A manufacturer that welds copper vessels in batches needs a floor-mounted six-axis laser welding robot arm, with wire feeder and welding head, and a tilt-and-turn positioner beside it. It runs its cells itself in two shifts and repairs them with its own crew. Whatever spatter fouls must be changed at the cell by hand, without upsetting the beam. A burnt lead at the head must be changed without opening the arm, and the arm must still know its position after a power cut.

The usual workpiece is a copper can, 180 mm across, 190 mm high, with a 2 mm wall, open at one end and welded round the rim of the other. The arm stands on M24 anchors on a 424 mm square. The tool face follows ISO 9409-1-40-4-M6. The laser arrives by a QBH fibre, argon by a 6 mm hose, and wire is 0.8 to 1.6 mm. Drives and controls stand in a separate 220 V cabinet.

The maker is a general machine builder. It makes 300 a year, too few for large permanent tooling, and assembles by hand with ordinary tools.

| Target | Value |
|---|---|
| Reach, vertical axis to wrist centre | 2100 mm nominal, within 5 mm |
| Load at the tool face, head included | 10 kg |
| Load on the positioner | 200 kg, centre of gravity up to 80 mm above the table and 50 mm off its turning axis |
| Speed, three main axes / three wrist axes | at least 150 / 300 degrees/s |
| Swing about the foot | at least 150 degrees each way |
| Table tilt | at least 80 degrees each way |
| Repeatability | 0.1 mm |
| Protection of the arm | IP54 |
| Mass, arm and positioner | at most 520 kg |
| Positioner length along its tilt axis | at most 1000 mm |

The designer's answer:

**What full stretch asks of the joints**

I number the arm's axes J1 to J6 from the floor up. The worst case is the arm stretched level with 10 kg on the tool face. I set J2 275 mm out from J1 and 635 mm above the floor, J3 900 mm further on, and the wrist centre 900 mm along a forearm that lies 210 mm above J3. Reach is 275 + 900 + √(210² + 900²) = 2099 mm.

My mass estimates are 25 kg for the lower arm, 34 kg for elbow, drives and feeder, 18 kg for the forearm and 6 kg for the wrist. I put the load's centre 150 mm in front of the tool face. J2 then holds 9.81 × (25×0.45 + 34×1.0 + 18×1.55 + 6×1.85 + 10×2.13) = about 1040 N m. J3 holds about 325 N m. For J4 and J5 I also put the load 100 mm off J6's axis: 98 N × 0.33 m = 32 N m, and about 4 for the wrist itself.

| Axis | Motor, reduction | Needed, N m | Rated, N m |
|---|---|---|---|
| J1 | 3 kW, 121:1 | 700, to reach speed in 0.9 s | 980 |
| J2 | 3 kW, 129:1 | 1040 | 1560 |
| J3 | 1.5 kW, 121:1 | 325 | 490 |
| J4 | 400 W, 80:1 | 36 | 71 |
| J5 | 400 W, 80:1 | 36 | 39 |
| J6 | 200 W, 50:1 | 10, load 100 mm off axis | 22 |
| Tilt | 1.5 kW, 121:1 | 430 | 490 |
| Turn | 1.5 kW, 121:1 | 98 | 167 |

J1's figure is 213 kg m² × 3.3 rad/s², without turret and rotor. A spring or gas balancer at J2 would relieve the motor, but 1040 is well under 1560, so I leave out a part that wears. The large axes get cycloidal reducers, whose angular-contact bearings also carry the joint. The wrist gets strain-wave units.

**Getting seventeen cables past the joints**

A motor on J1's axis would be simplest, but it would push the cables outside, where a swing of 170 degrees each way drags them round the base. I use a hollow reducer instead. The motor stands beside it and drives a 92-tooth wheel with a 28-tooth pinion. The 28 mm loom rises through a fixed tube of 52 mm bore, with acetal guides at both mouths, and has about 1 m in which to twist.

J4 is hollow for the same reason. Its motor lies 78 mm off the axis and drives by belt, and a free coil of cable in the elbow takes the twist. A J5 motor on its own axis would add about 110 mm to a forearm 200 mm wide. I put it 324 mm back along the forearm, with a belt on one cheek that adds only 30, screw heads included. Only J6 keeps its motor in the wrist.

**Castings, and how they bolt up**

At 300 a year the large shapes are sand castings. The base is grey iron, because its mass does no harm there. The turret is ductile iron: J1's peak torque twists its neck, whose front I close with a 14 mm wall into a box. I estimate 85 MPa there, and 105 in a sharp corner, still to be confirmed by strain gauge. Lower arm, elbow, forearm and wrist body are A356-T6. Iron at the same walls would weigh about 2.6 times as much, and J2 would have to lift it.

The lower arm stands on one side only. A fork would need a second bearing at each end and would get in the way of the cables. Twelve M12 screws drawn up to 70 kN hold it to J2 by friction: 12 × 70 kN × 0.15 × 0.065 m = 8200 N m, against a peak of 3920. Hardened washers keep the pressure on the aluminium near 125 MPa. A dowel in a radial slot only clocks the arm, so it never fights the centring pilot. Both J5 seats of the forearm are bored in one set-up, so that they line up.

J1 needs a hard stop, since its cables can't take a full turn. A rigid block would pass the blow to the castings. I screw a 20 mm steel leaf behind the base. It bends and is then replaced.

**A head that the crew can keep running**

The head's body, plate, bracket and lens blocks are milled from 6061-T6 and anodised. Each joint between them, and each mirror, has one dowel in a hole and one in a slot. At the mirrors the slot's play is 0.02 mm over 38.5 mm, or 0.03 degrees, which moves the focus by about 0.2 mm.

Spatter ends on a protective glass of 22 mm. A screwed-in holder would need a tool and would expose the lens for longer. The glass therefore sits in a drawer behind one thumb screw. A lid clamps it on its O-ring at the bench, and a loaded spare slides in. The glass is flat and doesn't steer the beam. The leads of camera and wobble mirror are cordsets between M8 sockets, keyed differently. A lithium cell outside the connector panel, under its own cover, keeps the turn counts of the arm's encoders and is changed with the cabinet on.

**The positioner**

A table hung from the tilt drive alone would load that reducer's bearing with at least 1962 N × 0.23 m = 451 N m, and its free end would sag. I carry the cradle at both ends instead, with a 6208 bearing opposite the drive. With the load's centre 209 mm from the tilt axis, tilt needs 410 N m, and about 20 more for table and cradle. The turn drive hangs below the cradle and goes in through the frame's floor. The frame's sides dip in a valley, because the 404 mm table swings into their plane when it stands upright.

Frame and cradle are laser-cut S235, welded and only then bored in line, since welding pulls plates out of true. The hoods are folded or rolled sheet, and the cap over the idler bearing is spun. Only two hand-sized covers are moulded. The can slips over a turned aluminium mandrel, and a rubber ring grips it.

**Putting it together**

Reducer and gear go into the turret, the turret onto the base, then J2's drive and the lower arm. The elbow is built up on a bench. Forearm, wrist and head follow. The cables, which are held on both sides of each joint, go in before the covers over them close. In the positioner the bare cradle is bolted in first, while there is room for a tool between its cheeks. Each axis but J6 is zeroed with a 6 mm gauge pin in holes of both its links; J6 takes a forked gauge.

**Check against the brief**

- Reach: met, 2099 mm.
- 10 kg at the tool face: met on drive torque for all axes but J5. Its 36 of 39 N m rests on my estimates of the wrist and the load's centre, so it isn't shown yet. With J1 and J2 both at top speed I estimate 3880 N m on J1's bearing, which is rated 3920. That is thin, and any extra mass in the arm would use it up, so it must be tested. First the links and the head must be weighed and both sums repeated. If J1's bearing is over its rating, J1 and J2 have to run slower, for which the brief's 150 degrees/s leaves room; if J5 is, it needs a larger reducer.
- 200 kg on the table: met on torque. The turn reducer's bearing and the cradle are to be load tested. With the table upright that bearing takes 1962 N × 0.146 m = about 290 N m, which has to be checked against its rated moment first.
- Speed: met, 170, 170 and 200 degrees/s, then 350, 350 and 540. J2's motor runs at 3655 of its 4000 rpm.
- Two shifts: not shown. The life of reducers, belts and moving cables has to be worked out from the welding cycle.
- Swing: met, 170 degrees each way. Tilt: met, 90 each way.
- Repeatability and IP54: to be tested. Joints have O-rings or seals, and the covers of elbow, belt, connector panel and battery lie on 3 mm foam squeezed to 2. The lower arm's pockets stay open, so the cables there rely on their jackets.
- Mass: met by the sum of the pieces, about 456 kg against 520; to be weighed.
- Positioner length: met, 858 mm over hood and cap.
- Anchors, tool face, fibre, gas and 220 V: met by the matching parts. The tool flange is 62 mm across at the reducer, 12 more than the standard's rim, so its front is turned down to 50 mm over a length of 8. The heads of the screws that hold it to the reducer reach 46 + 7 = 53 mm across, so their seats, 10 mm deep, notch the rim in eight places. About 63% of it is left to centre a tool, which can reach 10 - 4 = 6 mm over it before it meets the heads.
- Wire: missed so far. The feeder takes 0.8 to 1.6 mm, but the model has no conduit and guide from there to the seam. The guide's angle to the focus, and a course for the conduit that doesn't kink as the wrist turns, have to be worked out; the guide's threads are ready.
- Glass and nozzle change by hand, and lead change from outside: met in layout, and all to be tried by the crew. A nozzle stuck with spatter won't yield to fingers, and could turn the tube with it. So the nozzle has two flats for a 16 mm wrench, and the tube behind it has two for a 24 mm one, which holds the tube still. Position after a power cut: met while the cell lasts. The encoders draw 0.3 mA, or 720 h × 0.3 mA = 216 mA h a month, and the cell's capacity has still to be set against the longest shutdown.

I accept some weak spots. Only J1 has a hard stop. The other axes rely on the controller's limits, though J2 and J3 have tapped seats for stops. This one can't stay, because a failed limit could drive the arm into someone setting it up: J2 and J3 must get stops as well before release. J2's seat needs more than its single M8 screw: it lies 0.2 m from the axis, so peak torque alone pushes across the screw with 3920 / 0.2 = about 20 kN, before any blow. Whether J3's seat takes the blow has to be worked out, and the stops may cost some travel. The energy of each blow, what bends to absorb it, and how the castings behind the seats bear it have to be worked out too. Until then this need is missed: the model has no stops on J2 and J3, and J2's seat has its single M8 screw. J5 lifts the head just 70 degrees, because the fibre would meet the forearm. In one corner of J5 and J6 travel the head could touch the forearm, so the controller's limits exclude it. The glass is sealed in its drawer, but the drawer isn't sealed in its slot, so a little argon can pass round it. That stays open until the loss is measured; if the seam lacks shielding, the slot needs a seal. The elbow casting feeds with little margin, and I want the first ones radiographed.

design.py (build123d, millimetres) builds the pieces and their assembly, and ends with product, the parts list, where each made piece names the folder of its shop programs. Its other words: bodies: what moves as one, the first standing still; joins: how the copies of a body hold; joints: a tree, each at 0 in the pose drawn; couples: gears, screws, belts and cables; cables: drawn only; order: each copy with the way it comes from, and how far; show: about six seconds of the product at work; stands: false if it is held, hung or bolted down; mounted: what a wall, door or bench holds; carries: the load of its use; yearly: how many are made in a year; spec: the ratings, loads, sizes and flows of such a product; drives: what moves each axis; tools: tool points with their payload. Part 1 of 6:

FILE: design.py
"""Six-axis laser welding robot of 2100 mm reach, with wire feeder, welding head and two-axis positioner."""

import functools
import math
from typing import NamedTuple

from build123d import *


# ---------------------------------------------------------------- axes and pose
SHOULDER_X, SHOULDER_Z = 275, 635  # J2 from J1, and above the floor
ARM_L = 900  # J2 to J3
ELBOW_UP, FOREARM_L = 210, 900  # J3 to the J4 axis, and along it to the wrist centre
FLANGE_X = 160  # wrist centre to the tool flange
LEAN, DIP, BEND = 2.5, 14, 16  # lower arm from upright, forearm from level, wrist from the forearm
POSITIONER_AT = (1471, -147, 0)
TILT_Z, TABLE_X = 460, -15  # tilt axis above the floor; turn axis from the frame's middle

X, Y, Z = Vector(1, 0, 0), Vector(0, 1, 0), Vector(0, 0, 1)
UP = (Align.CENTER, Align.CENTER, Align.MIN)
DRAFT = 1.5  # of sand-cast walls
LEAD_IN = 0.8  # chamfer on seats and spigots
PLAY, GRIP, BOND = 0.04, 0.02, 0.03  # comes off a spigot that slips into a seat; interference of an inner ring; play of a bonded outer ring

# ---------------------------------------------------------------- screws and holes
PITCH = {3: 0.5, 4: 0.7, 5: 0.8, 6: 1, 8: 1.25, 10: 1.5, 11: 1, 12: 1.75, 16: 2, 20: 2.5, 24: 3, 25: 1.5, 32: 1.5}
CORE = {3: 2.5, 4: 3.3, 5: 4.2, 6: 5, 8: 6.8, 10: 8.5, 11: 10, 12: 10.2, 16: 14, 20: 17.5, 24: 21, 25: 23.5, 32: 30.5}
CLEAR = {3: 3.4, 4: 4.5, 5: 5.5, 6: 6.6, 8: 9, 10: 11, 12: 13.5}
SINK = {3: 6.5, 4: 8, 5: 10, 6: 11, 8: 15, 10: 18, 12: 20}
HEAD = {3: (5.5, 2.5), 4: (7, 3), 5: (8.5, 4), 6: (10, 5), 8: (13, 6), 10: (16, 8), 12: (18, 10)}  # ISO 4762: head and key
POINT, REAM_STOCK = 140, 0.2  # the drills' point angle; what they leave for the reamer
CLINCH_D, CLINCH_NUT, POST_D = 5.4, (7.9, 2, 0.9), 4.2  # self-clinching nut M4: shank; diameter, height, length of the shank; shank of a stand-off M3
SMALL_CORD, GLAND, SQUEEZED = 1.5, 2.1, 1.15  # O-rings of motors and optics: the chamfer that takes one; its height under a glass
ROUND_CORD, ROUND_GROOVE = 2, (1.55, 2.8)  # O-rings on turned spigots: the groove's depth and width
CLIP_T, CLIP_THREAD, CLIP_POST = 3, 11, 60  # P-clips on screws M6: their foot, the tapped depth, a stand-off under them
TRUNK_D, LOOM_D, ELBOW_LOOM_D, J4_LOOM_D, J5_LOOM_D = 28, 22, 17, 15, 12  # the loom, packed tight: its 17 cables at the base, 12 past J2, 8 into the elbow, 6 through J4, 4 through J5
BRAID = 0.5  # the loom's sleeve; clips and grommets have the bore of the bare bundle, and so squeeze it by this much
BIG_PAIR_D, MID_PAIR_D, HEAD_PAIR_D = 15, 12, 8  # a motor's two cables; the head's two
TERMINAL_T, TERMINAL_END = 0.8, 15  # ring terminal M6: thickness, and the end of its barrel
WASHER, TOOTHED_WASHER = (8.4, 16, 1.6), (6.4, 11, 0.7)  # ISO 7089 M8; DIN 6798 A M6
J2_WASHER, J3_WASHER = (13, 30, 6), (10.5, 25, 4)  # DIN 7349 M12 and M10, hardened
HUB_PIN, TOOL_PIN, HEAD_PIN = (8, 20), (6, 10), (4, 8)  # dowels ISO 2338
DOWEL_FLOAT, DOWEL_PLAY, DOWEL_LEAD = 1, 0.02, 0.5  # of a slot in which a dowel only clocks its piece: room each way along it, play across it, lead-in
ZERO_D, ZERO_L = 6, 10  # each axis is mastered by a gauge pin in a reamed hole of both its links: diameter, and depth where it is blind


class Holes(NamedTuple):
    """Like holes in one face, whose z points out of the metal. kind: through, blind, tap, tap through, ream, blind ream, recess, seat (H7, with a lead-in) or slot (along x, for a dowel)."""
    face: Plane
    spots: list
    d: float
    depth: float
    kind: str
    sink: tuple = ()  # counterbore: diameter and depth; countersink or lead-in: diameter
    above: float = 0  # how far a recess also clears what stands above the face


def level(z, x=0, y=0):
    return Plane((x, y, z), X, Z)


def under(z, x=0, y=0):
    return Plane((x, y, z), X, -Z)


def near(y, x=0, z=0):
    """A face that looks to -y; its x and y are the piece's x and z."""
    return Plane((x, y, z), X, -Y)


def far(y, x=0, z=0):
    return Plane((x, y, z), X, Y)


def ahead(x, y=0, z=0):
    """A face that looks to +x; its x and y are the piece's y and z."""
    return Plane((x, y, z), Y, X)


def behind(x, y=0, z=0):
    return Plane((x, y, z), Y, -X)


def polar(r, angle):
    return r * math.cos(math.radians(angle)), r * math.sin(math.radians(angle))


def ring(count, circle, start=0):
    return [polar(circle / 2, start + 360 * k / count) for k in range(count)]


def corners(x, y):
    return [(x, y), (-x, y), (-x, -y), (x, -y)]


MIDDLE = [(0, 0)]


def tapped(face, spots, size, length, through=False):
    return Holes(face, spots, size, length, "tap through" if through else "tap")


def clear(face, spots, size, depth, sunk=0):
    return Holes(face, spots, CLEAR[size], depth, "through", (SINK[size], sunk) if sunk else ())


def countersunk(face, spots, size, depth):
    return Holes(face, spots, CLEAR[size], depth, "through", (round(2.24 * size + 0.05, 1),))


def reamed(face, spots, d, depth, through=False):
    return Holes(face, spots, d, depth, "ream" if through else "blind ream")


def dowelled(face, spots, pin):
    return reamed(face, spots, pin[0], pin[1] / 2 + 0.5)


def slotted(holes, toward=MIDDLE[0]):
    """A dowel's hole as a slot that points at the pilot or dowel which centres the piece."""
    spot, centre = (holes.face.from_local_coords(point) for point in (*holes.spots, toward))
    width = holes.d + DOWEL_PLAY
    return Holes(Plane(spot, centre - spot, holes.face.z_dir), MIDDLE, width, holes.depth, "slot", (width + 2 * DOWEL_LEAD,))


def hole_and_slot(name, holes):
    """For two of the head's dowels: the first keeps its reamed hole, the second lies in a slot."""
    first, second = holes.spots
    return {f"{name} dowel": holes._replace(spots=[first]), f"{name} slot": slotted(dowelled(holes.face, [second], HEAD_PIN), first)}


def mirrored(spots):
    """The same spots on a face that looks the other way."""
    return [(x, -y) for x, y in spots]


def seat(face, d, depth, lead_in=LEAD_IN):
    return Holes(face, MIDDLE, d, depth, "seat", (d + 2 * lead_in,))


def recess(face, d, depth, above=0, spots=MIDDLE):
    return Holes(face, spots, d, depth, "recess", above=above)


def clip_threads(face, *spots):
    return tapped(face, list(spots), 6, CLIP_THREAD)


def drilled_depth(holes):
    return holes.depth + (3 * PITCH[holes.d] if holes.kind == "tap" else 0.5 if holes.kind == "blind ream" else 0)


# ---------------------------------------------------------------- bought drives
class Servo(NamedTuple):
    """AC servo motor. Origin on its flange, the shaft along +z."""
    frame: float
    body: float  # stator and brake
    length: float  # with the encoder
    pilot: float
    pilot_l: float
    circle: float
    screw: int
    flange: float
    shaft: float
    reach: float
    key: tuple  # DIN 6885: width, and height above the shaft
    end_screw: int
    sockets: tuple  # power and encoder, behind the flange

    @property
    def bolts(self):
        return ring(4, self.circle, 45)


SERVO_3000 = Servo(130, 200, 255, 110, 5, 145, 8, 14, 22, 54, (6, 2.5), 8, (112, 232))
SERVO_1500 = Servo(100, 130, 165, 95, 5, 115, 8, 12, 19, 45, (6, 2.5), 6, (82, 147))
SERVO_400 = Servo(60, 92, 112, 50, 3, 70, 4, 7, 14, 30, (5, 2), 0, ())
SERVO_200 = Servo(60, 72, 92, 50, 3, 70, 4, 7, 11, 30, (4, 1.5), 0, ())
ROUND_PLUG = {"power": (30, 21), "encoder": (22, 20)}  # diameter and length
FLAT_PLUG, FLAT_PLUG_AT = (18, 9, 14), 24.5  # on the small motors, beside the encoder
SOCKET_H = 4


class Cycloid(NamedTuple):
    """Two-stage cycloidal reducer on its own angular-contact bearings. Origin on the seat of the case's flange, the output along +z."""
    body: float
    back: float
    od: float
    flange: float
    bolts: list
    screw: int
    out_d: float
    out_z: float
    out_bolts: list
    out_screw: int
    stack: float  # to the motor's flange; on the hollow one, to the end of the input
    bore: float = 0
    dowel: list = []  # in the output
    zero: list = []  # the gauge pin's way through the flange

    @property
    def grip(self):
        return self.flange - self.screw - 1


CYCLOID_J1 = Cycloid(210, 30, 256, 26, ring(14, 233), 10, 180, 44, ring(12, 140, 15), 12, 48, 64)
CYCLOID_J2 = Cycloid(232, 46, 286, 26, ring(12, 260, 15), 12, 204, 38, ring(12, 130, 15), 12, 95, dowel=[polar(90, 60)], zero=[polar(134, 120)])
CYCLOID_J3 = Cycloid(160, 30, 200, 22, ring(12, 180, 15), 8, 140, 32, ring(8, 96, 22.5), 10, 60, dowel=[polar(60, 45)], zero=[polar(88, 120)])
CYCLOID_TURN = Cycloid(112, 15, 145, 18, ring(8, 130, 22.5), 6, 96, 54, ring(6, 70), 10, 40)
CYCLOID_NOSE, OUTPUT_PILOT, OUTPUT_PILOT_L = 4, 40, 5
SEAT_L, SEAT_RELIEF = 20, 2  # of a case's seat in a casting; how much wider the cored room behind it is, a side
O_RING_CORD, O_RING_GROOVE, O_RING_AT = 3, (2.4, 4), 10  # groove depth and width; behind the seat
INPUT_D, INPUT_SPIGOT, INPUT_BOLTS = 100, 72, ring(6, 86)  # of the hollow one
INPUT_GRIP = 12  # of the screw that holds an input gear on its motor
OUTLET_L, GREASE_WAY, DUCT_RING_D = 10, 5, 13  # thread of the grease outlet in a solid output; the passage to it; recess round the hollow one's inlet


class Wave(NamedTuple):
    """Hollow strain wave unit on its own crossed roller bearing. Origin on the seat of its flange, the output along +z."""
    od: float
    flange: float
    bolts: list
    screw: int
    body: float
    back: float
    out_z: float
    bore: float
    shaft: float
    out_d: float
    out_bolts: list
    out_screw: int
    in_d: float
    in_z: float
    in_bolts: list
    in_screw: int
    zero: list = []  # the gauge pin's way through the flange


WAVE_32 = Wave(147, 11, ring(12, 132), 5, 115, 32.5, 25, 36, 44, 97, ring(12, 72, 15), 5, 54, 39.5, ring(6, 45), 4, [polar(66, 255)])
WAVE_25 = Wave(115, 9, ring(12, 102), 4, 90, 27.5, 21, 29, 35, 76, ring(12, 57), 4, 42, 33.5, ring(6, 35.5), 3)
WAVE_20 = Wave(95, 8, ring(12, 84, 15), 3, 74, 25.5, 19, 21, 26, 62, ring(8, 46, 22.5), 4, 34, 31.5, ring(6, 27.5), 3)
WAVE_PROUD, WAVE_PILOT_L = 3, 2  # the output beyond the housing; its centring recess

# HTD 5M belts, 9 wide
BELT_PITCH, BELT_W, BELT_BACK, BELT_LAND = 5, 9, 1.15, 0.57
BELT_TOOTH = [(0.58, 1.9), (1.07, 1.6), (1.44, 0.97), (1.6, 0)]
MOTOR_TEETH, DRIVEN_TEETH, J4_BELT, J5_BELT = 25, 40, 64, 167
PULLEY_W, PULLEY_RIM, PULLEY_HUB = 14, 1.5, (28, 9)


def pitch_r(teeth):
    return teeth * BELT_PITCH / (2 * math.pi)


def belt_centres(teeth):
    r1, r2, c = pitch_r(MOTOR_TEETH), pitch_r(DRIVEN_TEETH), teeth * BELT_PITCH / 2
    for _ in range(20):
        a = math.asin((r2 - r1) / c)
        c = (teeth * BELT_PITCH - r1 * (math.pi - 2 * a) - r2 * (math.pi + 2 * a)) / (2 * math.cos(a))
    return c


# ---------------------------------------------------------------- base
FOOT_H, PLATE_H = 4, 24
PLATE_LOBE, PLATE_WAIST, PLATE_STEP, PLATE_R = 285, 270, (110, 155), 72
DRUM_R, RIM_Z, DRUM_H, DRUM_WALL, DRUM_DRAFT = 254, 337, 314, 7, 1.1
DECK_T = (24, 13)  # inside the rim: at the boss and at the drum
ANCHORS, DOWELS, JACKS = corners(212, 212), corners(165, 240), corners(242, 172)
J1_OUT_Z, BASE_BOSS_D, BASE_BOSS_Z = 310, 196, 286
PAD_Y, PAD_W, PAD_H, WINDOW_D, WINDOW_Z = 262, 236, 222, 56, 135  # seat of the connector box
PAD_WALL, PAD_DRAFT, DRAINS = 10, 1.2, ring(8, 420, 22.5)
PAD_FACE = Plane((0, PAD_Y, WINDOW_Z), X, (0, *polar(1, PAD_DRAFT)))
FOOT_X = 256  # the feet end short of the plate's edge
# The J1 stop is a steel leaf on two screws behind the drum, tapered so that it yields over its whole length
STOP_X, STOP_W, STOP_WALL, STOP_PAD_H = -262, 76, 32, 212  # its seat: the face at the floor, width, the wall there, top
STOP_FACE = Plane((STOP_X, 0, 0), -Y, -X.rotate(Axis.Y, DRUM_DRAFT))
STOP_BOLTS, STOP_EYES, STOP_HOLE, BUFFER_T = [(0, 56), (0, 176)], (48, 60), 21, 20
BUFFER = [(22, STOP_BOLTS[0][1]), (46, STOP_BOLTS[1][1]), (24, 296), (40, 313), (40, 320)]  # widths and heights; the flared head stays on the dog as the leaf leans
FIN_X, J1_ZERO_Z = -46, 331  # the turret's fin, where the gauge pin of J1 enters the rim
TUBE_D, TUBE_BORE, TUBE_FLANGE, TUBE_FLANGE_T, TUBE_TOP, TUBE_BOLTS = 60, 52, 100, 6, 448, ring(4, 82, 45)
TUBE_SPIGOT_L, TUBE_RING_Z = 36, 31  # the tube is centred and sealed in the reducer's carrier
BOX_BOLTS, EARTH_AT = [(x, y) for x in (100, -100) for y in (23, -55)], (94, -16)
BASE_CUTS = {
    "carrier seat": seat(level(DRUM_H), CYCLOID_J1.out_d, DRUM_H - J1_OUT_Z),
    "carrier screws": clear(level(J1_OUT_Z), CYCLOID_J1.out_bolts, 12, J1_OUT_Z - BASE_BOSS_Z),
    "tube way": seat(under(BASE_BOSS_Z), CYCLOID_J1.bore + 1, J1_OUT_Z - BASE_BOSS_Z),
    "tube screws": tapped(under(BASE_BOSS_Z), TUBE_BOLTS, 6, 12),
    "anchors": Holes(level(PLATE_H), ANCHORS, 25, PLATE_H, "through"),
    "dowels": Holes(level(PLATE_H), DOWELS, 20, PLATE_H, "ream"),
    "jack screws": tapped(level(PLATE_H), JACKS, 20, PLATE_H, True),
    "buffer screws": tapped(STOP_FACE, STOP_BOLTS, 20, STOP_WALL, True),
    "drains": Holes(level(DRUM_H), DRAINS, 8.5, DECK_T[1] + 4, "through"),
    "box screws": tapped(PAD_FACE, BOX_BOLTS, 6, 12),
    "earth screw": tapped(PAD_FACE, [EARTH_AT], 6, 13),
    "J1 zero": reamed(near(8 - DRUM_R, FIN_X, J1_ZERO_Z), MIDDLE, ZERO_D, DRUM_WALL + 4, True),
}

# Connector box: 2 mm sheet; its section is in (y, z)
SHEET, SHEET_R, BOX_W, BOX_LIP = 2, 2, 276, 18
BOX_TOP, BOX_NOSE, BOX_CHIN, BOX_FLOOR = (394, 250), (442, 80), (338, 48), 48
BOX_BACK_H = 215
_slope = (Vector(BOX_TOP) - Vector(BOX_NOSE)).normalized()
PANEL_L = (Vector(BOX_TOP) - Vector(BOX_NOSE)).length
BOX_PATH = [tuple(Vector(BOX_TOP) - _slope * BOX_LIP)[:2], BOX_TOP, *[(PAD_Y + (WINDOW_Z - z) * math.tan(math.radians(PAD_DRAFT)), z) for z in (BOX_BACK_H, BOX_FLOOR)], BOX_CHIN, BOX_NOSE, tuple(Vector(BOX_NOSE) + _slope * BOX_LIP)[:2]]
PANEL = Plane((0, (BOX_TOP[0] + BOX_NOSE[0]) / 2, (BOX_TOP[1] + BOX_NOSE[1]) / 2), -X, (0, _slope.Y, -_slope.X))  # the outer face of the lips
_roof = (Vector(BOX_PATH[2]) - Vector(BOX_TOP)).normalized()
VENT_X, VENT_BACK, VENT_HOLE, VENT = 112, 24, 16, (28, 10)  # breather in the box's roof: place, hole and cap
VENT_FACE = Plane((VENT_X, *tuple(Vector(BOX_TOP) + _roof * VENT_BACK)[:2]), X, (0, _roof.Y, -_roof.X))
EARTH_SLOT, EARTH_SLOT_AT = (32, 16), (EARTH_AT[0] - 8, EARTH_AT[1])  # lets the base's terminal lie on the iron
RIM_X = (BOX_W - BOX_LIP) / 2  # two strips join the lips to a frame
LIP_BOLTS, RIM_BOLTS = [(x, y) for x in (-RIM_X, 0, RIM_X) for y in (78, -78)], [(-RIM_X, 0), (RIM_X, 0)]
PANEL_BOLTS = LIP_BOLTS + RIM_BOLTS
GASKET_T, GASKET_GAP = 3, 2  # closed-cell foam, free and squeezed
CONNECTOR_AT, CONNECTOR_SIZES = [(-80, 0), (80, 0)], [(130, 112), (83, 65)]  # heavy-duty bulkhead housings 24 B (power) and 10 B (signal): screw pitch and cut-out
CONNECTOR_W, CONNECTOR_H, CONNECTOR_CUT_W, CONNECTOR_ACROSS = 43, 29, 35, 32
STUD_AT, STUD = (0, 0), (6, 12)  # the panel's self-clinching earth stud
BOARD, BOARD_Y, BOARD_BOLTS, BOARD_POST = (84, 70, 1.6), 8, corners(37, 30), 6  # outside the panel, away from all live parts
LEAD_AT, LEAD_HOLE = (-12, -36), 6  # its lead's way through the panel
BATTERY_COVER, BATTERY_FLANGE, BATTERY_WALL, BATTERY_BOLTS = (98, 100, 30), (106, 124), 2.5, corners(38, 56)
BOARD_R, BOARD_HOLE, BOARD_HEADER = 2, 3.2, (-12, -24)
HOLDER_Y, HOLDER_PEGS, HOLDER_PEG_D = 10, [(-23.25, 6), (23.25, -6)], 2.6  # of the cell's holder
BOX_CUTS = {"panel nuts": Holes(PANEL, LIP_BOLTS, CLINCH_D, SHEET, "through")}
RIM_CUTS = {"panel nut": Holes(level(SHEET), MIDDLE, CLINCH_D, SHEET, "through")}

# ---------------------------------------------------------------- turret
SKIRT_R, SKIRT_Z, BAND_R, SKIRT_TOP, CONE_R, CONE_Z, TURRET_WALL = 250, 340, 241, 388, 190, 423, 8
DOME_R, DOME_Z = 112, 440  # over the centre wheel
J1_SEAT_Z = J1_OUT_Z + CYCLOID_J1.out_z
MODULE, WHEEL_TEETH, PINION_TEETH, BACKLASH = 2, 92, 28, 0.1
WHEEL_W, WHEEL_WEB, WHEEL_DISH, PINION_W, PINION_HUB = 20, 13, 160, 22, 40
WHEEL_Z, GEAR_ROOM_D, GEAR_ROOM_Z, PINION_ROOM_D, PINION_ROOM_Z = J1_SEAT_Z + CYCLOID_J1.stack, 198, 427, 76, 386
J1_MOTOR_ANGLE, J1_MOTOR_Z, J1_PAD_R = 135, 456, 83
J1_MOTOR_AT = polar(MODULE * (WHEEL_TEETH + PINION_TEETH) / 2, J1_MOTOR_ANGLE)
PINION_L, PINION_WASHER = SERVO_3000.reach - SERVO_3000.pilot_l, (30, 3)
SEAL = (60, 80, 8)
NECK = [(395, -168, 180, 164), (465, -154, 222, 149), (535, -120, 276, 126), (605, -65, 316, 108), (675, 12, 326, 94), (745, 120, 322, 78), (778, 196, 316, 68)]  # z, back, front, depth
NECK_FULL = 2.4
# A wall closes the neck's far side from its floor up to the J2 housing, and makes its front a box. At the peak torque of J1 the neck bears
# 85 MPa at most, and 105 in a sharp corner; the iron, EN-GJS-500-7, endures 140 as cast
NECK_WALL, NECK_WALL_X = 14, (46, 116)  # thickness; its free edge at the floor and at the height of J2
J2_SEAT_Y, J2_MOTOR_Y = -80, -80 + CYCLOID_J2.stack
HOUSING_R, HOUSING_FACE_R, GREASE_D, MOTOR_WALL = 165, 148, 204, 24
RELIEF = (120, 152, 34)  # groove in the housing's far side: radii and depth
TURRET_TOP, EYE_BOSS = SHOULDER_Z + HOUSING_R + 7, ((170, 230), (-56, 14))  # the lifting eye's boss in x and y
DOG = (254, 284, 28, 303, 372)  # radii, width, bottom and top of the stop dog
DOG_FLARE_Z, DOG_ROOT_W = 324, 40  # above the leaf it widens to its root, which spreads into the skirt
DOG_PAD_X, DOG_PAD_W = 224, 110  # backs the dog inside the skirt
FIN_W, FIN = 22, [(-266, 324, 370), (-250, 323, 396), (-205, 322, 412), (-180, 321, 414)]  # guides the gauge pin of J1: y, bottom and top
SKIRT_PADS, SKIRT_PAD_Z, SKIRT_THREAD = [((-138, -98), -228), ((10, 72), -254)], (334, 394), (40, 357)  # x, and the face
HOUSING_TAB = ((306, 334), (770, 790), (-76, 0))  # x, z and y
PLATE_PAD = ([(-50, 361), (50, 361)], 34, 215, 252)  # for the rating plate: ends, width, root and face
HOOD_Z, HOOD_H, HOOD_T, HOOD_PAD = 400, 74, 4, (-268, -200, 84)
HOOD_PATH = [(-218, 76), (-326, 76), (-362, 30), (-362, -30), (-326, -76), (-218, -76)]
HOOD_FRONT_R, HOOD_NOTCH, HOOD_BOLTS = 230, (-243, 58), [(-240, -30), (-240, 30)]  # the notch clears the skirt
NECK_PAD = ((140, 478), (188, 452), 32, -138)  # ends, width and face of the seat for a stop that narrows J2's range
J1_MOTOR = Plane((*J1_MOTOR_AT, J1_MOTOR_Z), (*polar(1, J1_MOTOR_ANGLE + 90), 0), -Z)
# The grease of J1 goes down a duct between two screws, enters the reducer at its bottom and leaves by the vent over the gears
J1_FILL_R, J1_FILL_ANGLE, J1_FILL_Z, J1_VENT = CYCLOID_J1.bolts[0][0], 2.5 * 360 / len(CYCLOID_J1.bolts), 430, (80, 28)
J1_FILL = polar(J1_FILL_R, J1_FILL_ANGLE)
J2_PORTS = ring(4, 164, 90)  # grease goes in at the first, and leaves by the plug in the reducer's output; the others are plugged
J1_CLIP, J2_CLIPS = polar(74, J1_MOTOR_ANGLE - 90), [(-108, 0), (-98, 48)]
J2_FACE, J2_BACK = near(J2_SEAT_Y, SHOULDER_X, SHOULDER_Z), far(J2_MOTOR_Y, SHOULDER_X, SHOULDER_Z)
TURRET_CUTS = {
    "J1 seat": seat(under(J1_SEAT_Z), CYCLOID_J1.body, SEAT_L),
    "J1 screws": tapped(under(J1_SEAT_Z), CYCLOID_J1.bolts, 10, 22),
    "seal seat": seat(under(GEAR_ROOM_Z), SEAL[1], SEAL[2]),
    "tube way": recess(under(GEAR_ROOM_Z + SEAL[2]), TUBE_D + 4, J1_MOTOR_Z - GEAR_ROOM_Z - SEAL[2]),
    "J1 motor seat": seat(level(J1_MOTOR_Z, *J1_MOTOR_AT), SERVO_3000.pilot, SERVO_3000.pilot_l + 1, GLAND),
    "J1 motor screws": tapped(level(J1_MOTOR_Z, *J1_MOTOR_AT), ring(4, SERVO_3000.circle), 8, 16),
    "J1 fill seat": recess(level(J1_FILL_Z), 18, 0, 9, [J1_FILL]),
    "J1 fill": tapped(level(J1_FILL_Z), [J1_FILL], 8, 12),
    "J1 duct": Holes(under(J1_SEAT_Z, *J1_FILL), MIDDLE, CORE[8], J1_FILL_Z - J1_SEAT_Z - 14, "through"),
    "J1 zero": reamed(near(FIN[0][0], FIN_X, J1_ZERO_Z), MIDDLE, ZERO_D, 22, True),
    "skirt thread": tapped(near(SKIRT_PADS[1][1]), [SKIRT_THREAD], 6, 9),
    "J1 vent": tapped(level(DOME_Z), [J1_VENT], 8, DOME_Z - GEAR_ROOM_Z, True),
    "J1 clip": tapped(level(J1_MOTOR_Z, *J1_MOTOR_AT), [J1_CLIP], 6, 12),
    "spare threads": tapped(level(CONE_Z + 2), [polar(160, a) for a in range(10, 101, 15)], 8, TURRET_WALL + 3, True),  # for clips and brackets
    "lifting eye": tapped(level(TURRET_TOP), [(sum(EYE_BOSS[0]) / 2, sum(EYE_BOSS[1]) / 2)], 16, 30),  # DIN 580 M16: shank 27, 700 kg
    "hood screws": tapped(level(HOOD_Z), HOOD_BOLTS, 6, 12),
    "J2 seat": seat(J2_FACE, CYCLOID_J2.body, SEAT_L),
    "J2 screws": tapped(J2_FACE, CYCLOID_J2.bolts, 12, 26),
    "jacking threads": tapped(J2_FACE, ring(4, RELIEF[0] + RELIEF[1]), 8, CYCLOID_J2.stack - RELIEF[2], True),  # push the reducer out
    "stop seat": tapped(near(NECK_PAD[3]), [((NECK_PAD[0][0] + NECK_PAD[1][0]) / 2, (NECK_PAD[0][1] + NECK_PAD[1][1]) / 2)], 8, 12),
    "J2 motor seat": seat(J2_BACK, SERVO_3000.pilot, MOTOR_WALL, GLAND),
    "J2 motor screws": tapped(J2_BACK, SERVO_3000.bolts, 8, 14),
    "J2 ports": tapped(J2_BACK, J2_PORTS, 8, MOTOR_WALL, True),
    "J2 clips": clip_threads(J2_BACK, *J2_CLIPS),
    "J2 zero": reamed(J2_FACE, CYCLOID_J2.zero, ZERO_D, CYCLOID_J2.stack - RELIEF[2], True),
    "earth screw": tapped(J2_BACK, [(-25, 105)], 6, 13),
}

# ---------------------------------------------------------------- lower arm: origin on J2, z toward J3; outlines in (x, z)
ARM_HUB_R, ARM_TOP_R, ARM_WALL = 134, 100, 8
ARM_FRONT = [(108, 80), (75, 146), (47, 224), (23, 332), (8, 447), (3, 557), (6, 668), (22, 760), (54, 818)]
ARM_BACK = [(-118, 870), (-136, 790), (-152, 682), (-167, 550), (-175, 402), (-175, 270), (-167, 140), (-152, 34)]
ARM_OUT_Y, ARM_PART_Y, ARM_IN_Y = -260, -200, -148
ARM_LAYERS = [(ARM_OUT_Y, 13, 25, 13), (-236, 1, 1, 1), (ARM_PART_Y, 0, 0, 0), (-166, 1, 1, 1), (ARM_IN_Y, 10, 16, 16)]  # y; inset at the hubs, in front, behind
ARM_EDGE_R = 10
CREASE, CREASE_DEPTH = [(-156, 120), (-140, 294), (-120, 428), (-88, 540), (-47, 646), (5, 741), (60, 816)], 2.5
J2_POCKET = [(0, 0, 105), (-66, 132, 42)]  # circles round the mouth
J3_POCKET = [(0, ARM_L, 78), (-58, 790, 34)]
J2_FLOOR_D, J3_FLOOR_D, LID_T, FLOOR_T = 172, 132, 3, 32
# The output screws are drawn up to 70 kN (M12) and 49 kN (M10). Their washers put 125 MPa on the casting, and at a friction of 0.15
# the joints hold 8200 and 2800 N m, about twice the drives' peaks
WASHER_SINK = 18.5
J2_OUT_Y = J2_SEAT_Y - CYCLOID_J2.out_z
J3_SEAT_Y = -72
J3_OUT_Y, J3_MOTOR_Y = J3_SEAT_Y - CYCLOID_J3.out_z, J3_SEAT_Y + CYCLOID_J3.stack
BOSS_LIP = 5  # the arm's bosses reach over the outputs
BRIDGES, BRIDGE_Y = [((-92, 70), (-34, 104)), ((-82, 838), (-30, 816))], -220  # seats for the fibre's clamps, in the pockets
ARM_PADS, PAD_PROUD, PAD_ROOT = [((-119, 255), (-74, 267)), ((-118, 688), (-73, 677))], 4, 16
ARM_STOP, ARM_STOP_Y, ARM_EARTH = (-6, 758), -114, (-130, 215)
ARM_PORTS, PORT_D = [((a[0] + b[0]) / 2, (a[1] + b[1]) / 2) for a, b in ARM_PADS], 56  # the harness goes in and out on the inner side
PORT_FACES = [far(ARM_IN_Y, *port) for port in ARM_PORTS]
J2_LID_BOLTS, J3_LID_BOLTS = ring(4, 156), ring(4, 118)
J3_LID_HOLES = [((-24, -46), 18), ((-6, -34), 10)]  # middle and diameter
J2_FLOOR, J3_FLOOR = near(J2_OUT_Y - FLOOR_T), near(J3_OUT_Y - FLOOR_T, z=ARM_L)
ARM_CUTS = {
    "J2 screws": Holes(J2_FLOOR, CYCLOID_J2.out_bolts, CLEAR[12], FLOOR_T, "through", (J2_WASHER[1] + 1, WASHER_SINK)),
    "J3 screws": Holes(J3_FLOOR, CYCLOID_J3.out_bolts, CLEAR[10], FLOOR_T, "through", (J3_WASHER[1] + 1, WASHER_SINK)),
    "J2 dowel slot": slotted(dowelled(far(J2_OUT_Y), mirrored(CYCLOID_J2.dowel), HUB_PIN)),
    "J3 dowel slot": slotted(dowelled(far(J3_OUT_Y, z=ARM_L), mirrored(CYCLOID_J3.dowel), HUB_PIN)),
    "J2 zero": reamed(far(J2_OUT_Y + BOSS_LIP), mirrored(CYCLOID_J2.zero), ZERO_D, ZERO_L),
    "J3 zero": reamed(far(J3_OUT_Y + BOSS_LIP, z=ARM_L), mirrored(CYCLOID_J3.zero), ZERO_D, ZERO_L),
    "stop seat": tapped(ahead(ARM_STOP[0] + 16, ARM_IN_Y + 24, ARM_STOP[1]), MIDDLE, 8, 16),
    "J2 lid screws": tapped(J2_FLOOR, J2_LID_BOLTS, 3, 7),
    "J3 lid screws": tapped(J3_FLOOR, J3_LID_BOLTS, 3, 7),
    "pad screws": tapped(near(ARM_OUT_Y - PAD_PROUD), [end for pad in ARM_PADS for end in pad], 6, PAD_PROUD + PAD_ROOT, True),
    "bridge screws": tapped(near(BRIDGE_Y), [end for bridge in BRIDGES for end in bridge], 5, 7),
    "earth screw": tapped(far(ARM_IN_Y, *ARM_EARTH), MIDDLE, 6, ARM_WALL, True),
    "J2 output room": recess(far(J2_OUT_Y + BOSS_LIP), CYCLOID_J2.out_d + 2, BOSS_LIP),
    "J3 output room": recess(far(J3_OUT_Y + BOSS_LIP, z=ARM_L), CYCLOID_J3.out_d + 2, BOSS_LIP),
    "J2 pilot": seat(far(J2_OUT_Y), OUTPUT_PILOT, FLOOR_T),
    "J3 pilot": seat(far(J3_OUT_Y, z=ARM_L), OUTPUT_PILOT, FLOOR_T),
}

# ---------------------------------------------------------------- elbow: origin on J3, x along J4
RING_R, RING_FAR_Y, MOTOR_WELL_D, WELL_STEP, J3_GREASE_D, ELBOW_WALL = 107, 45, 188, 3, 134, 6
SWEEP_UNDER = [(36, -98), (128, -72), (203, -18), (270, 57), (308, 118), (316, 160)]
SWEEP_TOP = [(140, 160), (126, 112), (96, 84), (55, 76), (20, 90)]
SWEEP_LAYERS = [(-56, 20), (-40, 1.5), (0, 0), (28, 1), (43, 14)]  # y and inset
GEARCASE = (215, 212, 176, 186, 34)  # middle, length, height, corner
GEARCASE_LAYERS = [(-80, 16), (-60, 2), (0, 0), (60, 2), (80, 16)]
BOX_X, ELBOW_BOX, ELBOW_BOX_Y = 215, (160, 156, 34), -140  # the motor's box: middle; length, height, corner; face
COVER_H, COVER_BEVEL, COVER_WALL, COVER_SINK, COVER_BOLTS = 20, 9, 3, 5, corners(26, 64)
COVER_FACET, FACET_SLOPE = 75, 10  # the rear lower corner of its face falls away: the crease from the middle, and the angle
COVER_EAR, COVER_EAR_HOLE = 17, 9.2  # of its gasket; the posts pass it and bear on the casting, and so set its squeeze
J4_SEAT_X, J4_BARREL_R = 325, 87
J4_MOTOR_X, J4_MOTOR_Y = 256, -belt_centres(J4_BELT)
SEAT_BOSS = (14, 3)  # under a motor's plate: diameter and height
MOUNT_T, MOUNT_EAR, MOUNT_Y, MOUNT_BOLT, MOUNT_HALF = 10, 12, -105, 56, (34, 64)
MOUNT_SHIM = 4  # slotted packs under the mount's ears set the belt's tension; without them it is slack
EAR_X = MOUNT_Y - MOUNT_SHIM - J4_MOTOR_Y
FEEDER_POSTS, FEEDER_Y, FEEDER_Z = (152, 212), -22, 324
ELBOW_PAD = ((166, 2), (202, 22))
RING_LUGS = [(-24, 112), (24, 108), (72, 94)]  # x and top
BOX_LUGS, BOX_LUG_Y = [((129, 159), (257, 287)), ((152, 184), (108, 142))], -134  # x and z; their end
GUSSET_ROOM = [(-45, [(166, 150), (166, 112), (221, 95), (268, 135), (268, 150)]), (-97, [(170, 150), (170, 140), (221, 130), (250, 140), (250, 150)])]  # cores out the gusset under the box: y and outline
ELBOW_PORT, J3_PORTS, SPARE_Y, SPARE_BOLTS = (186, 62), ring(2, 118, 90), 88, corners(36, 36)
ELBOW_CLIP = far(74, 125, -5)
J3_FACE, J3_BACK, J4_FACE = near(J3_SEAT_Y), far(J3_MOTOR_Y), ahead(J4_SEAT_X, z=ELBOW_UP)
ELBOW_CUTS = {
    "J3 seat": seat(J3_FACE, CYCLOID_J3.body, SEAT_L),
    "J3 screws": tapped(J3_FACE, CYCLOID_J3.bolts, 8, 19),
    "cover screws": tapped(near(ELBOW_BOX_Y, BOX_X, ELBOW_UP), COVER_BOLTS, 4, 12),
    "mount screws": tapped(near(MOUNT_Y, J4_MOTOR_X + MOUNT_T / 2, ELBOW_UP), [(0, MOUNT_BOLT), (0, -MOUNT_BOLT)], 5, 15),
    "pad screws": tapped(near(SWEEP_LAYERS[0][0] - PAD_PROUD), list(ELBOW_PAD), 6, PAD_PROUD + ELBOW_WALL, True),
    "jacking threads": tapped(J3_FACE, ring(4, 176), 8, CYCLOID_J3.stack + WELL_STEP, True),  # push the reducer out
    "J3 motor face": recess(J3_BACK, 142, 0, 8),
    "J3 motor seat": seat(J3_BACK, SERVO_1500.pilot, MOTOR_WALL, GLAND),
    "J3 motor screws": tapped(J3_BACK, SERVO_1500.bolts, 8, 15),
    "J3 ports": tapped(J3_BACK, J3_PORTS, 8, MOTOR_WALL, True),
    "clip": tapped(ELBOW_CLIP, MIDDLE, 6, 12),
    "spare threads": tapped(far(SPARE_Y, BOX_X, ELBOW_UP), SPARE_BOLTS, 8, SPARE_Y - GEARCASE_LAYERS[-1][0] + ELBOW_WALL + 1, True),  # for valves and brackets
    "port": recess(far(SWEEP_LAYERS[-1][0], *ELBOW_PORT), PORT_D, ELBOW_WALL + 2),
    "J4 seat": seat(J4_FACE, WAVE_32.body, WAVE_32.back + 4),
    "J4 screws": tapped(J4_FACE, WAVE_32.bolts, 5, 12),
    "J3 zero": reamed(J3_FACE, CYCLOID_J3.zero, ZERO_D, CYCLOID_J3.stack + WELL_STEP, True),
    "J4 zero": reamed(J4_FACE, WAVE_32.zero, ZERO_D, ZERO_L),
    "feeder screws": tapped(level(FEEDER_Z), [(x, FEEDER_Y) for x in FEEDER_POSTS], 8, 14),
}
MOUNT_CUTS = {  # origin on the motor's flange, z along its shaft, x toward J4
    "pilot": seat(under(0), SERVO_400.pilot, MOUNT_T),
    "motor screws": tapped(under(0), SERVO_400.bolts, 4, MOUNT_T, True),
    "ear screws": clear(behind(EAR_X - MOUNT_EAR, z=MOUNT_T / 2), [(MOUNT_BOLT, 0), (-MOUNT_BOLT, 0)], 5, MOUNT_EAR),
}

# ---------------------------------------------------------------- forearm: origin on the wrist centre, x along J4
NOSE_R, FORE_HALF, FORE_WALL, SLOT_HALF, SLOT_X = 90, 100, 6, 48, -226
FORE_TOP = [(-109, 114), (-213, 137), (-314, 147), (-414, 146), (-500, 139)]
FORE_BACK = [(-524, 114), (-546, 68)]
FORE_UNDER = [(-540, -8), (-416, 3), (-306, -1), (-202, -19), (-117, -43)]
NOSE_ARC = (222, 105)  # where the underside and the top meet the nose
FORE_LAYERS = [(0, 0, 0), (84, 2, 2), (FORE_HALF, 7, 42)]  # y; inset above and below
HUB_R, HUB_X, HUB_T, SCOOP_WALL, SCOOP_ANGLE = 88, J4_SEAT_X + 2 - FOREARM_L, 12, 8, 52
J4_OUT_X = J4_SEAT_X + WAVE_32.out_z - FOREARM_L
WRIST_HALF, J5_OUT_Y = 46, 44
J5_SEAT_Y = J5_OUT_Y + WAVE_25.out_z - WAVE_25.flange
CAP_D, CAP_T, CAP_BORE, CAP_CIRCLE = 141, 4, 118, 130
CAP_BOLTS = ring(4, CAP_CIRCLE, 45)
BEARING, BEARING_Y, BEARING_FLOAT, NOSE_ROOM_D = (80, 100, 10), -52, 0.5, 158  # the outer ring is bonded where it comes to lie
J5_MOTOR_Z, J5_MOTOR_Y = 88, 83  # the motor lies 5 over the tunnel's raw crown
J5_MOTOR_X = -math.sqrt(belt_centres(J5_BELT) ** 2 - J5_MOTOR_Z ** 2)
BELT_CASE, CASE_RIM, CASE_Y = [(0, 0, 80), (J5_MOTOR_X, J5_MOTOR_Z, 52), (J5_MOTOR_X - 32, J5_MOTOR_Z, 52)], 10, 122  # on the far cheek
PLATE_SIZE, PLATE_BOLTS, PLATE_SLOT = (110, 62, 6), corners(46, 18), 3  # the J5 motor's plate
FORE_PORT_X, FORE_PORT_D = -478, 34
FORE_LUGS, LUG_W, LUG_RISE, LUG_Y = [(-330, -12), (-225, -26), (-120, -55)], 18, 32, CASE_Y - 6  # under the far cheek: they hold the casting on the mill, and then the clamps of fibre, hoses and conduit
J5_ZERO = [polar(65, -35)]  # under the belt's lid
ZERO_PLUG = (8, 9, 2)  # shuts that hole: shank's length, head's diameter and height
_nose, _motor, _tail = (lambda a, x=x, z=z, r=r: Vector(x, z) + Vector(polar(r - CASE_RIM / 2, a)) for x, z, r in BELT_CASE)
CASE_BOLTS = [tuple(spot)[:2] for spot in (*map(_nose, (-108, -45, 18, 80)), (_nose(80) + _motor(80)) / 2, _motor(80), _tail(180), _tail(252), (_tail(252) + _nose(-108)) / 2)]
FORE_CUTS = {
    "drains": Holes(behind(J4_OUT_X - WAVE_PILOT_L), [polar(66, a) for a in (55, 90, 125)], 6, HUB_T + WAVE_PILOT_L, "through"),
    "J4 seat": seat(behind(J4_OUT_X - WAVE_PILOT_L), WAVE_32.out_d, WAVE_PILOT_L),
    "J4 tube seat": recess(behind(J4_OUT_X), 34, HUB_T),
    "J4 screws": clear(behind(J4_OUT_X), WAVE_32.out_bolts, 5, HUB_T),
    "cap recess": recess(near(-FORE_HALF), CAP_D + 0.6, CAP_T),
    "cap seat": seat(near(CAP_T - FORE_HALF), CAP_BORE, 9),
    "cap screws": tapped(near(CAP_T - FORE_HALF), CAP_BOLTS, 3, 7),
    "bearing face": recess(near(BEARING_Y - BEARING[2]), BEARING[1] + 10, 0, 5),
    "bearing seat": seat(near(BEARING_Y - BEARING[2]), BEARING[1] + BOND, BEARING[2] + BEARING_FLOAT),
    "trunnion way": recess(near(BEARING_Y + BEARING_FLOAT), BEARING[1] - 6, -BEARING_Y - BEARING_FLOAT - SLOT_HALF),
    "J5 face": recess(far(J5_SEAT_Y), WAVE_25.od + 4, 0, 5),
    "J5 seat": seat(far(J5_SEAT_Y), WAVE_25.body, J5_SEAT_Y - SLOT_HALF),
    "J5 screws": tapped(far(J5_SEAT_Y), WAVE_25.bolts, 4, J5_SEAT_Y - SLOT_HALF, True),
    "plate screws": tapped(far(J5_MOTOR_Y, J5_MOTOR_X, J5_MOTOR_Z), PLATE_BOLTS, 4, 8),
    "lid screws": tapped(far(CASE_Y), mirrored(CASE_BOLTS), 3, 8),
    "lug holes": Holes(far(LUG_Y), mirrored(FORE_LUGS), CORE[8], LUG_Y - SLOT_HALF, "through"),
    "lug threads": tapped(far(LUG_Y), mirrored(FORE_LUGS), 8, 16),
    "J4 zero": reamed(behind(J4_OUT_X - WAVE_PILOT_L), mirrored(WAVE_32.zero), ZERO_D, HUB_T + WAVE_PILOT_L, True),
    "J5 zero": reamed(far(J5_SEAT_Y + 3), J5_ZERO, ZERO_D, J5_SEAT_Y + 3 - SLOT_HALF, True),
}

# ---------------------------------------------------------------- wrist: origin on the wrist centre, x along J6
WRIST_R, WRIST_H, WRIST_X, WRIST_ROOM = 62, 57, 95, (32, 34, -46)  # room: half width, half height, back
J6_SEAT_X, J6_MOTOR_X, ADAPTER_T, ADAPTER_D, ADAPTER_BOLTS = 121, 66, 12, 82, corners(36, 46)
J6_OUT_X = J6_SEAT_X + WAVE_20.out_z
TRUNNION_PILOT, TRUNNION_BORE, TRUNNION_BOLTS, TRUNNION_L = 44, 38, ring(6, 66, 15), 20
TRUNNION_CLIP_R, TRUNNION_CLIP_ANGLE = 30, -15  # holds the inner end of the loom's spiral
BUSH_T, BUSH_HOLE_X = 6, -11  # grips the loom in the trunnion
# The head's two leads are cordsets with M8 plugs after IEC 61076-2-104, between sockets under the wrist and on camera and wobble mirror
M8_THREAD, M8_SHELL, M8_INSERT, M8_ENGAGED, M8_KEY = 8, 10, 5.4, 6.5, {"camera": 90, "wobble": 135}  # the keys differ, so that no plug fits the wrong socket
M8_BEND, M8_ARM, M8_STUB = 13, 24, 8  # an angled plug: from its mating face to the bend, and on to the cable; a unit's socket
M8_PANEL, WRIST_SOCKETS = (11, 13, 8), under(-49, -26)  # panel socket: thread M11 x 1, hexagon, height; their seat

WRIST_SOCKET_AT = [(0, -11), (0, 11)]
WRIST_CUTS = {
    "J5 seat": seat(far(WRIST_HALF), WAVE_25.out_d, WRIST_HALF - J5_OUT_Y),
    "boring bar's way": recess(far(J5_OUT_Y), TRUNNION_PILOT + 2, J5_OUT_Y - WRIST_ROOM[0]),  # both seats are bored from this side
    "J5 zero": reamed(far(WRIST_HALF), J5_ZERO, ZERO_D, ZERO_L),
    "trunnion seat": seat(near(-WRIST_HALF), TRUNNION_PILOT, WRIST_HALF - WRIST_ROOM[0]),
    "J5 screws": clear(near(-WRIST_HALF), WAVE_25.out_bolts, 4, WRIST_HALF + J5_OUT_Y, WRIST_HALF + J5_OUT_Y - 6),
    "trunnion screws": tapped(near(-WRIST_HALF), TRUNNION_BOLTS, 4, 8),
    "adapter seat": seat(ahead(WRIST_X), ADAPTER_D, WRIST_X - J6_MOTOR_X + 2),
    "adapter screws": tapped(ahead(WRIST_X), ADAPTER_BOLTS, 5, 12),
    "socket seats": recess(WRIST_SOCKETS, 20, 0, WRIST_R + WRIST_SOCKETS.origin.Z, WRIST_SOCKET_AT),
    "sockets": tapped(WRIST_SOCKETS, WRIST_SOCKET_AT, M8_PANEL[0], -WRIST_SOCKETS.origin.Z - WRIST_ROOM[1], True),
}
ADAPTER_CUTS = {  # origin on the wrist body's face, z along J6
    "reducer screws": tapped(level(J6_SEAT_X - WRIST_X), WAVE_20.bolts, 3, 9),
    "screws": clear(level(ADAPTER_T), ADAPTER_BOLTS, 5, ADAPTER_T, 5.5),
    "motor screws": tapped(under(J6_MOTOR_X - WRIST_X), SERVO_200.bolts, 4, 10),
    "J6 zero": reamed(far(WRIST_H - 2, z=ADAPTER_T / 2), MIDDLE, ZERO_D, ZERO_L),  # a forked gauge reaches from here to the pin on the bracket's foot
}
FLANGE_D, FLANGE_T, FLANGE_RECESS, TOOL_BOLTS, TOOL_DOWEL = 62, FLANGE_X - J6_OUT_X, 25, ring(4, 40, 45), [(20, 0)]  # ISO 9409-1-40-4-M6
FLANGE_RIM = 50, 8  # the standard's rim in front: diameter and length; the seats of the reducer's screws notch it
FLANGE_CUTS = {
    "recess": seat(level(FLANGE_T), FLANGE_RECESS, 5),
    "screws": clear(level(FLANGE_T), WAVE_20.out_bolts, 4, FLANGE_T, 10),
    "tool screws": tapped(level(FLANGE_T), TOOL_BOLTS, 6, 10),
    "dowel": Holes(level(FLANGE_T), TOOL_DOWEL, 6, 6.2, "blind ream"),
}
COUPLING_L, COUPLING_T, COUPLING_HUB = 18, 5, 21

# ---------------------------------------------------------------- welding head: origin on the wrist centre, x level, z up
TOOL_DIP = DIP + BEND
FOOT_T, FOOT_SPIGOT, BRACKET_T, BRACKET_H, BRACKET_BAR, BRACKET_END = 8, 4, 16, 54, 15, 4
HEAD_PLATE_X, HEAD_PLATE_T, HEAD_PLATE = 204, 12, (80, 88)
BEAM_Z, FIBRE_X, BEAM_X, BEAM_D = -108, 264, 320, 24
BRACKET_Z, PLATE_Z = -105, -113
BODY_X, BODY_END, BODY_HALF, BODY_H = HEAD_PLATE_X + HEAD_PLATE_T, 346, 34, 72
BODY_BOLTS, BODY_DOWELS = [(y, z) for y in (27, -27) for z in (-5, -29)], [(27, 26), (-27, 26)]  # the screws lie low, where a driver passes under the wrist
BRACKET_BOLTS, BRACKET_DOWELS = [(0, 19.5), (0, -19.5)], [(0, 8), (0, -8)]
BODY_TOP, BODY_UNDER = BEAM_Z + BODY_H / 2, BEAM_Z - BODY_H / 2
COLLIMATOR, QBH_D, QBH_TOP = (46, 46, 34), 32, 67
CAMERA_D, CAMERA, CAMERA_Z = 35, (44, 44, 56), 18
WOBBLE = (52, 54, 30)
CAMERA_SOCKET, WOBBLE_SOCKET = Plane((0, CAMERA[1] / 2, 26), -Z, Y), behind(-WOBBLE[0] / 2, z=12)  # in the units' own axes; the lead leaves along x
UNIT_BOLTS, UNIT_SPIGOT = corners(18, 18), (26, 3)
# Two dowels clock each mirror, one way round only, to 0.03 degrees or 0.2 at the focus. Both mirrors tilt the beam in one plane,
# so the wobble mirror's zero offset centres it in the nozzle
MIRROR_DOWELS = [(0, 19), (6, -19)]  # the first stands in the body; the second in the mirror's flange, and lies in a slot of the body
FOCUS_BLOCK, WINDOW_BLOCK = (64, 48, 29), (48, 48, 56)
FOCUS_X = BEAM_X + (WINDOW_BLOCK[0] - FOCUS_BLOCK[0]) / 2  # both blocks are flush in front, where the drawer's front lies on them and shuts the lens's room
BLOCK_CONE = (46, 17, 30)  # under the window block: diameter, height and angle
FOCUS_BOLTS, BLOCK_BOLTS, BLOCK_DOWELS = [(-33, 16), (-33, -16)], corners(8, 18), [(18, 18), (18, -18)]
LENS, LENS_SPACER = (30, 4), 10  # the spacer sets the focus 8 beyond the nozzle
WINDOW_TOP, WINDOW_THREAD = BODY_UNDER - FOCUS_BLOCK[2], 33
GLASS, GLASS_SEAL_T, APERTURE = (22, 2), 2, 18  # the protective window
GAS_BORE = 2.5  # the shielding gas enters under the window and leaves by the nozzle
DRAWER_W, DRAWER_T, DRAWER_PLAY, DRAWER_BOLTS = 27, 7, 0.1, [(8, 0), (-8, 0)]  # it lies in a drawer
# A lid is screwed down on glass and ring at the bench, and squeezes the O-ring; the loaded drawer slides in with a gap over it
DRAWER_GAP, DRAWER_BACK, DRAWER_LID_BOLTS = 0.3, 7.5, ring(2, 31)  # the gap; the middle of the drawer's round end behind the beam; the lid's screws
DRAWER_Z = -DRAWER_GAP - LID_T
DRAWER_FRONT, FRONT_Z, THUMB_Z = (30, 70, 5), -15, -30  # the drawer's front; its middle and its screw, from the window block's top
THUMB_SCREW = (3, 10, 12, 2.5, 7.5)  # DIN 464: thread, length, head, its knurl, height
TUBE_Z, NOZZLE_Z, TIP_Z = WINDOW_TOP - WINDOW_BLOCK[2], -305, -348
FOOT_CUTS = {
    "screws": clear(level(FOOT_T), TOOL_BOLTS, 6, FOOT_T),
    "dowel slot": slotted(reamed(under(0), TOOL_DOWEL, TOOL_PIN[0], 4.5)),  # the spigot centres the foot, and the flange's dowel only clocks it
    "bracket screws": clear(under(0), BRACKET_BOLTS, 5, FOOT_T, 5.2),
    **hole_and_slot("bracket", reamed(level(FOOT_T), BRACKET_DOWELS, HEAD_PIN[0], FOOT_SPIGOT + FOOT_T, True)),
    "zero pin": reamed(far(FLANGE_D / 2, z=FOOT_T / 2), MIDDLE, HEAD_PIN[0], HEAD_PIN[1] / 2),
}
HEAD_PLATE_CUTS = {  # origin on its back at the beam's height, z along x
    "body screws": clear(level(HEAD_PLATE_T), BODY_BOLTS, 5, HEAD_PLATE_T),
    "bracket screws": clear(level(HEAD_PLATE_T, y=BRACKET_Z - BEAM_Z), BRACKET_BOLTS, 5, HEAD_PLATE_T, 6),
    **hole_and_slot("body", reamed(level(HEAD_PLATE_T), BODY_DOWELS, HEAD_PIN[0], HEAD_PLATE_T, True)),
    **hole_and_slot("bracket", reamed(under(0, y=BRACKET_Z - BEAM_Z), BRACKET_DOWELS, HEAD_PIN[0], HEAD_PLATE_T, True)),
}
BODY_CUTS = {  # the beam's passages
    "fibre way": Holes(level(BODY_TOP, FIBRE_X), MIDDLE, BEAM_D, BODY_H / 2, "blind"),
    "beam way": Holes(level(BODY_TOP, BEAM_X), MIDDLE, BEAM_D, BODY_H, "through"),
    "collimator screws": tapped(level(BODY_TOP, FIBRE_X), UNIT_BOLTS, 4, 8),
    "camera screws": tapped(level(BODY_TOP, BEAM_X), UNIT_BOLTS, 4, 8),
    "collimator seat": seat(level(BODY_TOP, FIBRE_X), UNIT_SPIGOT[0], UNIT_SPIGOT[1] + 1),
    "camera seat": seat(level(BODY_TOP, BEAM_X), UNIT_SPIGOT[0], UNIT_SPIGOT[1] + 1),
    "focus screws": tapped(under(BODY_UNDER, BEAM_X), BLOCK_BOLTS + FOCUS_BOLTS, 4, 10),
    "focus dowels": dowelled(under(BODY_UNDER, BEAM_X), BLOCK_DOWELS, HEAD_PIN),
    "cross way": Holes(behind(BODY_X, z=BEAM_Z), MIDDLE, BEAM_D - 2, BEAM_X - BODY_X, "blind"),
    "plate screws": tapped(behind(BODY_X, z=BEAM_Z), mirrored(BODY_BOLTS), 5, 10),
    "plate dowels": dowelled(behind(BODY_X, z=BEAM_Z), mirrored(BODY_DOWELS), HEAD_PIN),
    "wobble seat": seat(near(-BODY_HALF, FIBRE_X, BEAM_Z), 30, BODY_HALF + 14),
    "wobble screws": tapped(near(-BODY_HALF, FIBRE_X, BEAM_Z), UNIT_BOLTS, 4, 7),
    **hole_and_slot("wobble", dowelled(near(-BODY_HALF, FIBRE_X, BEAM_Z), MIRROR_DOWELS, HEAD_PIN)),
    "mirror seat": seat(far(BODY_HALF, BEAM_X, BEAM_Z), 30, BODY_HALF + 14),
    "mirror screws": tapped(far(BODY_HALF, BEAM_X, BEAM_Z), UNIT_BOLTS, 4, 7),
    **hole_and_slot("mirror", dowelled(far(BODY_HALF, BEAM_X, BEAM_Z), MIRROR_DOWELS, HEAD_PIN)),
    "clip": clip_threads(far(BODY_HALF, FIBRE_X, BEAM_Z), (-15, 0)),
}
FOCUS_CUTS = {  # origin on the beam, at its top
    "lens seat": seat(level(0), LENS[0] + 0.1, LENS_SPACER + LENS[1] + SQUEEZED),
    "beam way": Holes(level(0), MIDDLE, APERTURE, FOCUS_BLOCK[2], "through"),
    "screws": clear(level(0), BLOCK_BOLTS + FOCUS_BOLTS, 4, FOCUS_BLOCK[2]),
    **hole_and_slot("body", reamed(level(0), BLOCK_DOWELS, HEAD_PIN[0], FOCUS_BLOCK[2], True)),
    "window slot": slotted(dowelled(under(-FOCUS_BLOCK[2]), mirrored(BLOCK_DOWELS)[1:], HEAD_PIN), mirrored(BLOCK_DOWELS)[0]),
}
WINDOW_CUTS = {
    "dowels": dowelled(level(0), BLOCK_DOWELS, HEAD_PIN),
    "beam way": Holes(level(0), MIDDLE, CORE[24], WINDOW_BLOCK[2], "through"),
    "tube thread": tapped(under(-WINDOW_BLOCK[2]), MIDDLE, 24, WINDOW_THREAD),
    "screws": clear(under(-WINDOW_BLOCK[2]), BLOCK_BOLTS, 4, WINDOW_BLOCK[2], 33),
    "gas inlet": tapped(far(WINDOW_BLOCK[1] / 2, z=-15), MIDDLE, 5, 15, True),
    "thumb screw": tapped(ahead(WINDOW_BLOCK[0] / 2, z=THUMB_Z), MIDDLE, THUMB_SCREW[0], 7),
    "wire guide's threads": tapped(near(-WINDOW_BLOCK[1] / 2, z=-28), [(16, 0), (-16, 0)], 4, 10),
}
DRAWER_CUTS = {  # origin on the beam, at its top
    "glass seat": seat(level(0), GLASS[0] + 0.1, GLASS_SEAL_T + GLASS[1] + SQUEEZED, 0.5),
    "beam way": Holes(level(0), MIDDLE, APERTURE, DRAWER_T, "through"),
    "front screws": tapped(ahead(WINDOW_BLOCK[0] / 2, z=-DRAWER_T / 2), DRAWER_BOLTS, 3, 7),
    "lid screws": tapped(level(0), DRAWER_LID_BOLTS, 3, DRAWER_T, True),
}
DRAWER_LID_CUTS = {"screws": countersunk(level(LID_T), DRAWER_LID_BOLTS, 3, LID_T)}
FRONT_CUTS = {  # origin on its back, level with the window block's top
    "screws": countersunk(level(DRAWER_FRONT[2], y=DRAWER_Z - DRAWER_T / 2), DRAWER_BOLTS, 3, DRAWER_FRONT[2]),
    "thumb screw": clear(level(DRAWER_FRONT[2], y=THUMB_Z), MIDDLE, THUMB_SCREW[0], DRAWER_FRONT[2]),
}

# ---------------------------------------------------------------- wire feeder: origin on its posts, in the elbow's axes
FEEDER_OUTLINE = [(126, 0), (256, 0), (266, 44), (258, 98), (196, 103), (188, 96), (180, 103), (122, 98), (112, 44)]
FEEDER_FACE, FEEDER_BACK, FEEDER_MOTOR = -46, 8, (212, 64, 80, 104)  # motor: x, z, diameter, length
ROLLS, ROLL_D, PRESSURE_D, PRESSURE_W, GEAR_L = [(156, 40), (230, 40)], 42, 30, 8, 9
PRESSURE_ROLLS = [(x, z + (ROLL_D + PRESSURE_D) / 2 + 0.1) for x, z in ROLLS]  # inside the pressure arms
FEED_PINION, FEED_PINION_D = ((ROLLS[0][0] + ROLLS[1][0]) / 2, ROLLS[0][1]), ROLLS[1][0] - ROLLS[0][0] - ROLL_D  # on the gearbox's shaft, between the rolls' gears
PRESSURE_ARM, PRESSURE_ARM_T, PIVOTS = [(-13, 26), (13, 26), (35, 46), (20, 58), (-22, 58), (-32, 46)], 13, [(183, 86), (203, 86)]  # the arm's outline about its feed roll
FEEDER_HEADS = [(-30, 70), (-8, 70), (-8, 86)]  # screw heads: y and z
KNOBS = [((134, 100), 14), ((252, 100), -18)]  # foot and lean

# ---------------------------------------------------------------- positioner: origin on the floor in the middle of its frame
FRAME_HALF, FRAME_DEPTH, FRAME_Z, SIDE_T, END_T, SIDE_TOP = 267, 125, 15, 8, 20, 531
VALLEY, VALLEY_Z, VALLEY_R = 140, 92, 64
END_R = FRAME_DEPTH - SIDE_T
END_WINDOW = (0, 158, 72, 82)
FEET, FOOT_PLATE, GUSSET = corners(217, 142), (62, 86), (44, 44)
# Frame and cradle are faced and bored in line after welding.
TILT_SINK, SPOT_FACE = 12, 1  # of the tilt reducer's flange into the end plate; of the other flanges into theirs
TILT_SEAT_X = -FRAME_HALF + TILT_SINK - CYCLOID_J3.flange
